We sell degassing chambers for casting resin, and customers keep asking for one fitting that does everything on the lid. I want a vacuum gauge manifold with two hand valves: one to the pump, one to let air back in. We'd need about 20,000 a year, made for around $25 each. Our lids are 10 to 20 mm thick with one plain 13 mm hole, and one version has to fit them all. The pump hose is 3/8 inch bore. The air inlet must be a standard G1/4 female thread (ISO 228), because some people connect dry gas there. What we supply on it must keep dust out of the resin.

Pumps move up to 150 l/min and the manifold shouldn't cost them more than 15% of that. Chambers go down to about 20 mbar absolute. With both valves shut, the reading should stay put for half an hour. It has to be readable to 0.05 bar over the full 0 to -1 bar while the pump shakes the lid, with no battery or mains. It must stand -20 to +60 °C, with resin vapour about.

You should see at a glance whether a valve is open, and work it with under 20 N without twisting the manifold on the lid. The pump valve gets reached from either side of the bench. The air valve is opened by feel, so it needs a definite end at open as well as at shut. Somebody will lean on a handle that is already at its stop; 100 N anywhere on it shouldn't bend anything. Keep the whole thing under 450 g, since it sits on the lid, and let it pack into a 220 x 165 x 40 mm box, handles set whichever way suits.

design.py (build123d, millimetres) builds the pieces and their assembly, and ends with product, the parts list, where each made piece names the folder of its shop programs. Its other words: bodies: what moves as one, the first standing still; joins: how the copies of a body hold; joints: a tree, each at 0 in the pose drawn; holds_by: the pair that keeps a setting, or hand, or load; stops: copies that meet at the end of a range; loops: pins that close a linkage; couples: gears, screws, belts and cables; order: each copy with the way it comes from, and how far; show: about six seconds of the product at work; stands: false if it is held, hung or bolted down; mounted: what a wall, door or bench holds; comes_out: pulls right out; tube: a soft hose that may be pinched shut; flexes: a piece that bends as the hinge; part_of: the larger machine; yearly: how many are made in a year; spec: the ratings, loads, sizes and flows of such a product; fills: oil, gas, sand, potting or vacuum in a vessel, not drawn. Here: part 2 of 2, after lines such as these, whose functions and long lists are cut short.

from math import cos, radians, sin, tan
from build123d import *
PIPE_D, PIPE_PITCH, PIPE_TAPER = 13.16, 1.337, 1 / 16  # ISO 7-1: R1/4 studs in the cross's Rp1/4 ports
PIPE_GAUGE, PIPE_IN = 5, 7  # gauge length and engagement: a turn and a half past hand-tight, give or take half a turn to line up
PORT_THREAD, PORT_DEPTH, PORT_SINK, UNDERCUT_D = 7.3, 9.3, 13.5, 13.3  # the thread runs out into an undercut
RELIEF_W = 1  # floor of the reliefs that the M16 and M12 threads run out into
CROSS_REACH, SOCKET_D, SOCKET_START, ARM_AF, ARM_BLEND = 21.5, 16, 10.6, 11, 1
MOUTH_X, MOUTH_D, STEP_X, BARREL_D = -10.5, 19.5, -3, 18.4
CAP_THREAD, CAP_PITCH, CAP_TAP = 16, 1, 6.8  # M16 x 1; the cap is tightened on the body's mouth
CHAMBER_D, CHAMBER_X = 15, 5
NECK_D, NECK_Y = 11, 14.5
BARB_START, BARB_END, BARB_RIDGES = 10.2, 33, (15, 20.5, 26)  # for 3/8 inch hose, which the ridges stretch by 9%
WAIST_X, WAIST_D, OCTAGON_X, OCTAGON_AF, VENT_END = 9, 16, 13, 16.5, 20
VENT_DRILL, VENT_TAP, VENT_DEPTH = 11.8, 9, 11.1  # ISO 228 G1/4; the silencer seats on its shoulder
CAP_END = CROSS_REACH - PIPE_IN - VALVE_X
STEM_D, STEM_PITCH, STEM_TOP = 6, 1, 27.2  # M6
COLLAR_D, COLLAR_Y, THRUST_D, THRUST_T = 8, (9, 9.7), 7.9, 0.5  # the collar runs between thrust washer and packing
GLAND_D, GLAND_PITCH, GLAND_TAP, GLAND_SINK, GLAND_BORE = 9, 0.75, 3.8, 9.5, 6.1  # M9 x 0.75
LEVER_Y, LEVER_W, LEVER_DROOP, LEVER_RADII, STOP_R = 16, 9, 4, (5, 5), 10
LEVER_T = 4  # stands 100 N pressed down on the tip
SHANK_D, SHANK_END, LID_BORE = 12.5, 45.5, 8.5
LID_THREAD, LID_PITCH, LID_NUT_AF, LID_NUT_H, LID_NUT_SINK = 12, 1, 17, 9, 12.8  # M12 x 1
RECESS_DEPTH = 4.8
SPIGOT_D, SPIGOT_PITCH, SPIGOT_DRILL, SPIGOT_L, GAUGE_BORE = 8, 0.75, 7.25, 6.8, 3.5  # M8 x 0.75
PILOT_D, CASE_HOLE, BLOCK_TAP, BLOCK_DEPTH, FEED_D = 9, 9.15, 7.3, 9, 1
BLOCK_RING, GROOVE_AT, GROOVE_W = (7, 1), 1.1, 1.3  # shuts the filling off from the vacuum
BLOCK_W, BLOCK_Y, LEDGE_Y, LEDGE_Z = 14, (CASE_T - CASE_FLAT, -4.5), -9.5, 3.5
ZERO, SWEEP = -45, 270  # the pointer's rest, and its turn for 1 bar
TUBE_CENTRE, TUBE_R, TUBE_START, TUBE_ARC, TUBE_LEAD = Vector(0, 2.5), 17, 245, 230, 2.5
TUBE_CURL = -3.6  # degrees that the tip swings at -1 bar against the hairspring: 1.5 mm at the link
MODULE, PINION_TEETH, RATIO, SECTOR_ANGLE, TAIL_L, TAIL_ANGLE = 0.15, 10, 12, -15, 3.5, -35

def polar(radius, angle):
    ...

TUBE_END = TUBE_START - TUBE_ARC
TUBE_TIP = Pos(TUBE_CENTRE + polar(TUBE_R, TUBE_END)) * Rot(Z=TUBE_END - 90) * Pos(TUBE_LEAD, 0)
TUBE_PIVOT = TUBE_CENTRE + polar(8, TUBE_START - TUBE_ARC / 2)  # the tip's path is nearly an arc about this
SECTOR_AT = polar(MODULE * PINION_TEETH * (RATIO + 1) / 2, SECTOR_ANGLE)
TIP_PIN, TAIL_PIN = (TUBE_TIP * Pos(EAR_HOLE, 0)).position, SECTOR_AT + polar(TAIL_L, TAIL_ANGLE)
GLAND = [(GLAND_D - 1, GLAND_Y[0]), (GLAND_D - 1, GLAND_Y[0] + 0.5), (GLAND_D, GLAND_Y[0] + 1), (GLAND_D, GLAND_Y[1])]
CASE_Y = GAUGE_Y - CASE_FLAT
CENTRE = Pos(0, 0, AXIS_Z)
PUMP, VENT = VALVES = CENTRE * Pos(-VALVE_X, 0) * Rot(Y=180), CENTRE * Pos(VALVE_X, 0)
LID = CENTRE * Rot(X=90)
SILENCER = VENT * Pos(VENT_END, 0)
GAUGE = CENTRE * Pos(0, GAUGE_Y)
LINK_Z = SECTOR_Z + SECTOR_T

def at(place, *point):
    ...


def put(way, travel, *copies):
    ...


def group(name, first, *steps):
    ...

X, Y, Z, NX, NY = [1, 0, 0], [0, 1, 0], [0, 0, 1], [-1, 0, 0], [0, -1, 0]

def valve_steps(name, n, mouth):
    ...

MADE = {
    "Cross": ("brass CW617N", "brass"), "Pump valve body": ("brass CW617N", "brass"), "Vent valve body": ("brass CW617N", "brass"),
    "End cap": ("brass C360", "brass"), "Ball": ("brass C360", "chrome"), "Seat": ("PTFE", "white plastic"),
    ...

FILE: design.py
def thread(male, d, pitch, axis, start, end):
    return {"male": male, "d": d, "pitch": pitch, "from": [start * a for a in axis], "to": [end * a for a in axis]}


PIPE = PIPE_D, PIPE_PITCH
STUD = thread(True, *PIPE, Z, CROSS_REACH - PIPE_IN, CROSS_REACH)
BODY_THREADS = [thread(False, CAP_THREAD, CAP_PITCH, X, MOUTH_X, MOUTH_X + CAP_TAP), thread(False, GLAND_D, GLAND_PITCH, Y, NECK_Y, NECK_Y - GLAND_TAP)]
EXTRA = {
    "Cross": {"threads": [thread(False, *PIPE, way, CROSS_REACH, CROSS_REACH - PORT_THREAD) for way in (X, NX, Y, NY)]},
    "Pump valve body": {"threads": BODY_THREADS},
    "Vent valve body": {"threads": [*BODY_THREADS, thread(False, *PIPE, X, VENT_END, VENT_END - VENT_TAP)]},
    "End cap": {"threads": [thread(True, *PIPE, X, CAP_END, CAP_END + PIPE_IN), thread(True, CAP_THREAD, CAP_PITCH, X, -CHAMBER_X, MOUTH_X + RELIEF_W)]},
    "Valve stem": {"threads": [thread(True, STEM_D, STEM_PITCH, Y, STEM_TOP, LEVER_Y + LEVER_T / 2)]},
    "Gland": {"threads": [thread(True, GLAND_D, GLAND_PITCH, Y, GLAND[1][1], NECK_Y)]},
    "Silencer cage": {"threads": [thread(True, *PIPE, X, -PIPE_IN, 0)]},
    "Lid stem": {"threads": [STUD, thread(True, LID_THREAD, LID_PITCH, Z, SHANK_END + LID_NUT_H, SHANK_END)]},
    "Lid nut": {"threads": [thread(False, LID_THREAD, LID_PITCH, Z, RECESS_DEPTH, LID_NUT_H)]},
    "Gauge connector": {"threads": [STUD, thread(True, SPIGOT_D, SPIGOT_PITCH, Z, CASE_Y + SPIGOT_L, CASE_Y + GROOVE_AT + GROOVE_W)]},
    "Gauge block": {"threads": [thread(False, SPIGOT_D, SPIGOT_PITCH, Y, BLOCK_Y[0], BLOCK_Y[0] + BLOCK_TAP)]},
    "Bourdon tube": {"flexible": True},
    "Dial": {"inside": "black paint"},
    **{name: {"set": True} for name in ("Bezel", "Link rivet", "Stop pin", "Pointer hub")},
}
SEALED = [  # threads that are tightened with anaerobic sealant, on their taper or against a shoulder
    *[(stud, "Cross-1") for stud in ("End cap-1", "End cap-2", "Gauge connector-1", "Lid stem-1")], ("Gauge connector-1", "Gauge block-1"),
    ("End cap-1", "Pump valve body-1"), ("End cap-2", "Vent valve body-1")]
NUT_HOME = -360 * RECESS_DEPTH / LID_PITCH
INLET = at(LID, 0, 0, SHANK_END + LID_NUT_H - 1)
MOVEMENT = {"bought": "gauge movement 12:1 with hairpin tail and hairspring of 0.001 N mm/rad", "material": "brass", "finish": "brass"}

product = {
    "name": "Vacuum gauge manifold with ball valves",
    "yearly": 20000,
    "pieces": {
        **{name: {"folder": name.lower().replace(" ", "_"), "material": material, "finish": finish, **EXTRA.get(name, {})}
           for name, (material, finish) in MADE.items()},
        "Lever nut": {"bought": "ISO7040 M6"},
        "Screw": {"bought": "ISO7045 M1.6x3"},
        "Block O-ring": {"bought": "ORING 7x1", "material": "rubber NBR"},
        "Case O-ring": {"bought": "ORING 11x1", "material": "rubber NBR"},
        "Red O-ring": {"bought": "ORING 12x2", "material": "silicone", "finish": "#c8280f plastic"},
        "Filter sleeve": {"bought": "porous polyethylene filter sleeve 11.2 x 7 x 23", "material": "HDPE", "finish": "white plastic", "grams": 0.7},
        "Movement frame": MOVEMENT, "Movement sector": MOVEMENT, "Movement pinion": MOVEMENT,
    },
    "bodies": {
        "frame": ["Cross-1"],  # the lid washer slides on the stem until a lid is clamped
        "pump handle": ["Pump lever-1", "Pump grip-1", "Lever nut-1", "Valve stem-1", "Ball-1"],
        "vent handle": ["Vent lever-1", "Vent grip-1", "Lever nut-2", "Valve stem-2", "Ball-2"],
        "tip": ["Tip piece-1", "Link rivet-1"], "link": ["Link-1"], "sector": ["Movement sector-1", "Link rivet-2"],
        "pointer": ["Movement pinion-1", "Pointer hub-1", "Pointer-1"], "nut": ["Lid nut-1"],
    },
    "joins": [
        ["Pump grip-1", "Pump lever-1", "overmould"], ["Vent grip-1", "Vent lever-1", "overmould"],
        *[[f"Seat-{n}", holder, "press"] for n, holder in enumerate(("Pump valve body-1", "End cap-1", "Vent valve body-1", "End cap-2"), 1)],
        ["Silencer cap-1", "Silencer cage-1", "snap"], ["Fill plug-1", "Gauge case-1", "snap"],
        ["Bourdon tube-1", "Gauge block-1", "solder"], ["Bourdon tube-1", "Tip piece-1", "solder"],  # tin-silver
        ["Link rivet-1", "Tip piece-1", "stake"], ["Link rivet-2", "Movement sector-1", "stake"],
        ["Stop pin-1", "Dial-1", "stake"], ["Pointer hub-1", "Pointer-1", "stake"],
        ["Pointer hub-1", "Movement pinion-1", "press"], ["Bezel-1", "Gauge case-1", "crimp"],
        ["Lid gasket-1", "Lid stem-1", "press"], ["Lid gasket-2", "Lid stem-1", "press"],  # stretched on, and slid by hand
        *[[*pair, "glue"] for pair in SEALED],  # screwed together with thread sealant
    ],
    "joints": [
        {"name": "pump valve", "type": "hinge", "on": "frame", "moves": "pump handle", "at": at(PUMP, 0, COLLAR_Y[0]), "axis": Y,
         "range": [-90, 90], "holds_by": ["Seat-1", "Ball-1"]},
        {"name": "vent valve", "type": "hinge", "on": "frame", "moves": "vent handle", "at": at(VENT, 0, COLLAR_Y[0]), "axis": Y,
         "range": [-90, 0], "holds_by": ["Seat-3", "Ball-2"]},
        {"name": "pointer", "type": "hinge", "on": "frame", "moves": "pointer", "at": at(GAUGE, 0, 0, LINK_Z), "axis": Z,
         "range": [0, SWEEP], "holds_by": "load"},
        {"name": "sector", "type": "hinge", "on": "frame", "moves": "sector", "at": at(GAUGE * Pos(SECTOR_AT), 0, 0, LINK_Z), "axis": Z,
         "range": [-SWEEP / RATIO, 0], "holds_by": "load"},
        {"name": "tube", "type": "hinge", "on": "frame", "moves": "tip", "at": at(GAUGE, TUBE_PIVOT), "axis": Z,
         "range": [TUBE_CURL, 0], "flexes": "Bourdon tube-1"},  # it curls along its whole length
        {"name": "link", "type": "hinge", "on": "sector", "moves": "link", "at": at(GAUGE * Pos(TAIL_PIN), 0, 0, LINK_Z), "axis": Z},
        {"name": "lid nut", "type": "screw", "on": "frame", "moves": "nut", "at": at(LID, 0, 0, SHANK_END), "axis": NY,
         "pitch": LID_PITCH, "range": [NUT_HOME, 360 * LID_NUT_H / LID_PITCH], "comes_out": True},
    ],
    "loops": [{"between": ["link", "tip"], "at": at(GAUGE * Pos(TIP_PIN), 0, 0, LINK_Z), "axis": Z}],
    "couples": [{"follows": "pointer", "drive": "sector", "ratio": -RATIO, "between": ["Movement pinion-1", "Movement sector-1"]}],
    "stops": [
        *[{"joint": "pump valve", "at": angle, "between": ["Pump lever-1", "Pump valve body-1"]} for angle in (-90, 90)],
        *[{"joint": "vent valve", "at": angle, "between": ["Vent lever-1", "Vent valve body-1"]} for angle in (-90, 0)],
        {"joint": "pointer", "at": 0, "between": ["Pointer-1", "Stop pin-1"]},
        {"joint": "lid nut", "at": NUT_HOME, "between": ["Lid nut-1", "Lid stem-1"]},
    ],
    "order": [
        *valve_steps("Pump", 1, X), *valve_steps("Vent", 2, NX),
        group("works", "Gauge block-1", put(list(polar(1, TUBE_START - 90)), 4, "Bourdon tube-1"),
              put(list(polar(1, TUBE_END - 90)), 4, "Tip piece-1"),
              put(Z, 15, "Movement frame-1", "Movement sector-1", "Movement pinion-1"), put(Z, 15, "Screw-1", "Screw-2"),
              put(Z, 15, "Link-1"), put(Z, 15, "Link rivet-1", "Link rivet-2")),
        group("dial", "Dial-1", put(Z, 5, "Stop pin-1")),
        group("hand", "Pointer-1", put(Z, 5, "Pointer hub-1")),
        group("connector", "Gauge connector-1", put(Y, 12, "Case O-ring-1"), put(Y, 12, "Block O-ring-1")),
        group("gauge", "Gauge case-1", put(Z, 30, "@works"), put(NY, 15, "@connector"), put(Z, 10, "@dial"),
              put(Z, 10, "Screw-3", "Screw-4"), *[put(Z, 10, copy) for copy in ("@hand", "Window seal-1", "Window-1", "Bezel-1")],
              put(Y, 10, "Fill plug-1")),
        group("silencer", "Silencer cage-1", put(X, 35, "Filter sleeve-1"), put(X, 12, "Silencer cap-1")),
        group("lid stem", "Lid stem-1", put(Y, 12, "Red O-ring-1")),
        {"put": ["Cross-1"]}, put(NY, 12, "@lid stem"), put(NX, 12, "@Pump valve"), put(X, 12, "@Vent valve"),
        put(Y, 12, "@gauge"), put(X, 12, "@silencer"),
        *[put(NY, 40, copy) for copy in ("Lid gasket-1", "Lid gasket-2", "Lid washer-1", "Lid nut-1")],
    ],
    "show": [
        {"move": {"vent valve": -90}, "seconds": 1}, {"move": {"tube": -3.5}, "seconds": 1.8},
        {"move": {"pump valve": 90}, "seconds": 1}, {"move": {"vent valve": 0}, "seconds": 1},
        {"move": {"tube": 0}, "seconds": 1}, {"move": {"pump valve": 0}, "seconds": 0.7},
    ],
    "fills": [{"in": "Gauge case-1", "of": "glycol", "litres": 0.032}],
    "stands": False, "mounted": ["Lid stem-1"], "part_of": "vacuum degassing chamber",
    "spec": {
        "size": [198, 147, 31], "grams": 405,
        "mbar": 20, "bar": 1, "range_c": [-20, 60],  # here and below, 1 bar is the atmosphere pressing inward
        "vacuum": ["Cross-1", "Pump valve body-1", "Vent valve body-1", "Lid stem-1", "Lid nut-1", "Gauge connector-1", "Gauge block-1",
                   "Bourdon tube-1", "Tip piece-1", "Block O-ring-1", "Lid washer-1", *[f"Seat-{n}" for n in (1, 2, 3, 4)],
                   *[f"{name}-{n}" for name in ("End cap", "Ball", "Valve stem", "Thrust washer", "Stem packing", "Lid gasket") for n in (1, 2)]],
        "mates": [*[["Cross-1", "Rp1/4", at(CENTRE, Vector(way) * CROSS_REACH), way] for way in (X, NX, Y, NY)],
                  ["Vent valve body-1", "G1/4", at(SILENCER, 0, 0), X], ["Pump valve body-1", "hose barb 3/8", at(PUMP, BARB_END, 0), NX],
                  ["Lid stem-1", "M12x1", at(LID, 0, 0, SHANK_END + LID_NUT_H), NY]],
        "flows": [
            {"of": "air", "bar": 1, "in": INLET, "out": at(PUMP, BARB_END - 1, 0), "bore": 6,
             "open": {"pump valve": 0, "vent valve": -90}, "shut": {"pump valve": 90, "vent valve": -90}},
            {"of": "air", "bar": 1, "in": INLET, "out": at(SILENCER, 0, 0), "bore": 6,
             "open": {"pump valve": 90, "vent valve": 0}, "shut": {"pump valve": 90, "vent valve": -90}},
            {"of": "air", "bar": 1, "in": INLET, "out": at(GAUGE * TUBE_TIP, -TUBE_LEAD, 0), "bore": 0.8},
        ],
        "work": [{"drive": "tube", "by": "fluid", "out": "pointer", "travel": SWEEP}],
        "loads": [{"joint": "pump valve", "newtons": 100}, {"joint": "vent valve", "newtons": 100}, {"in": "Cross-1", "bar": 1}],
    },
}
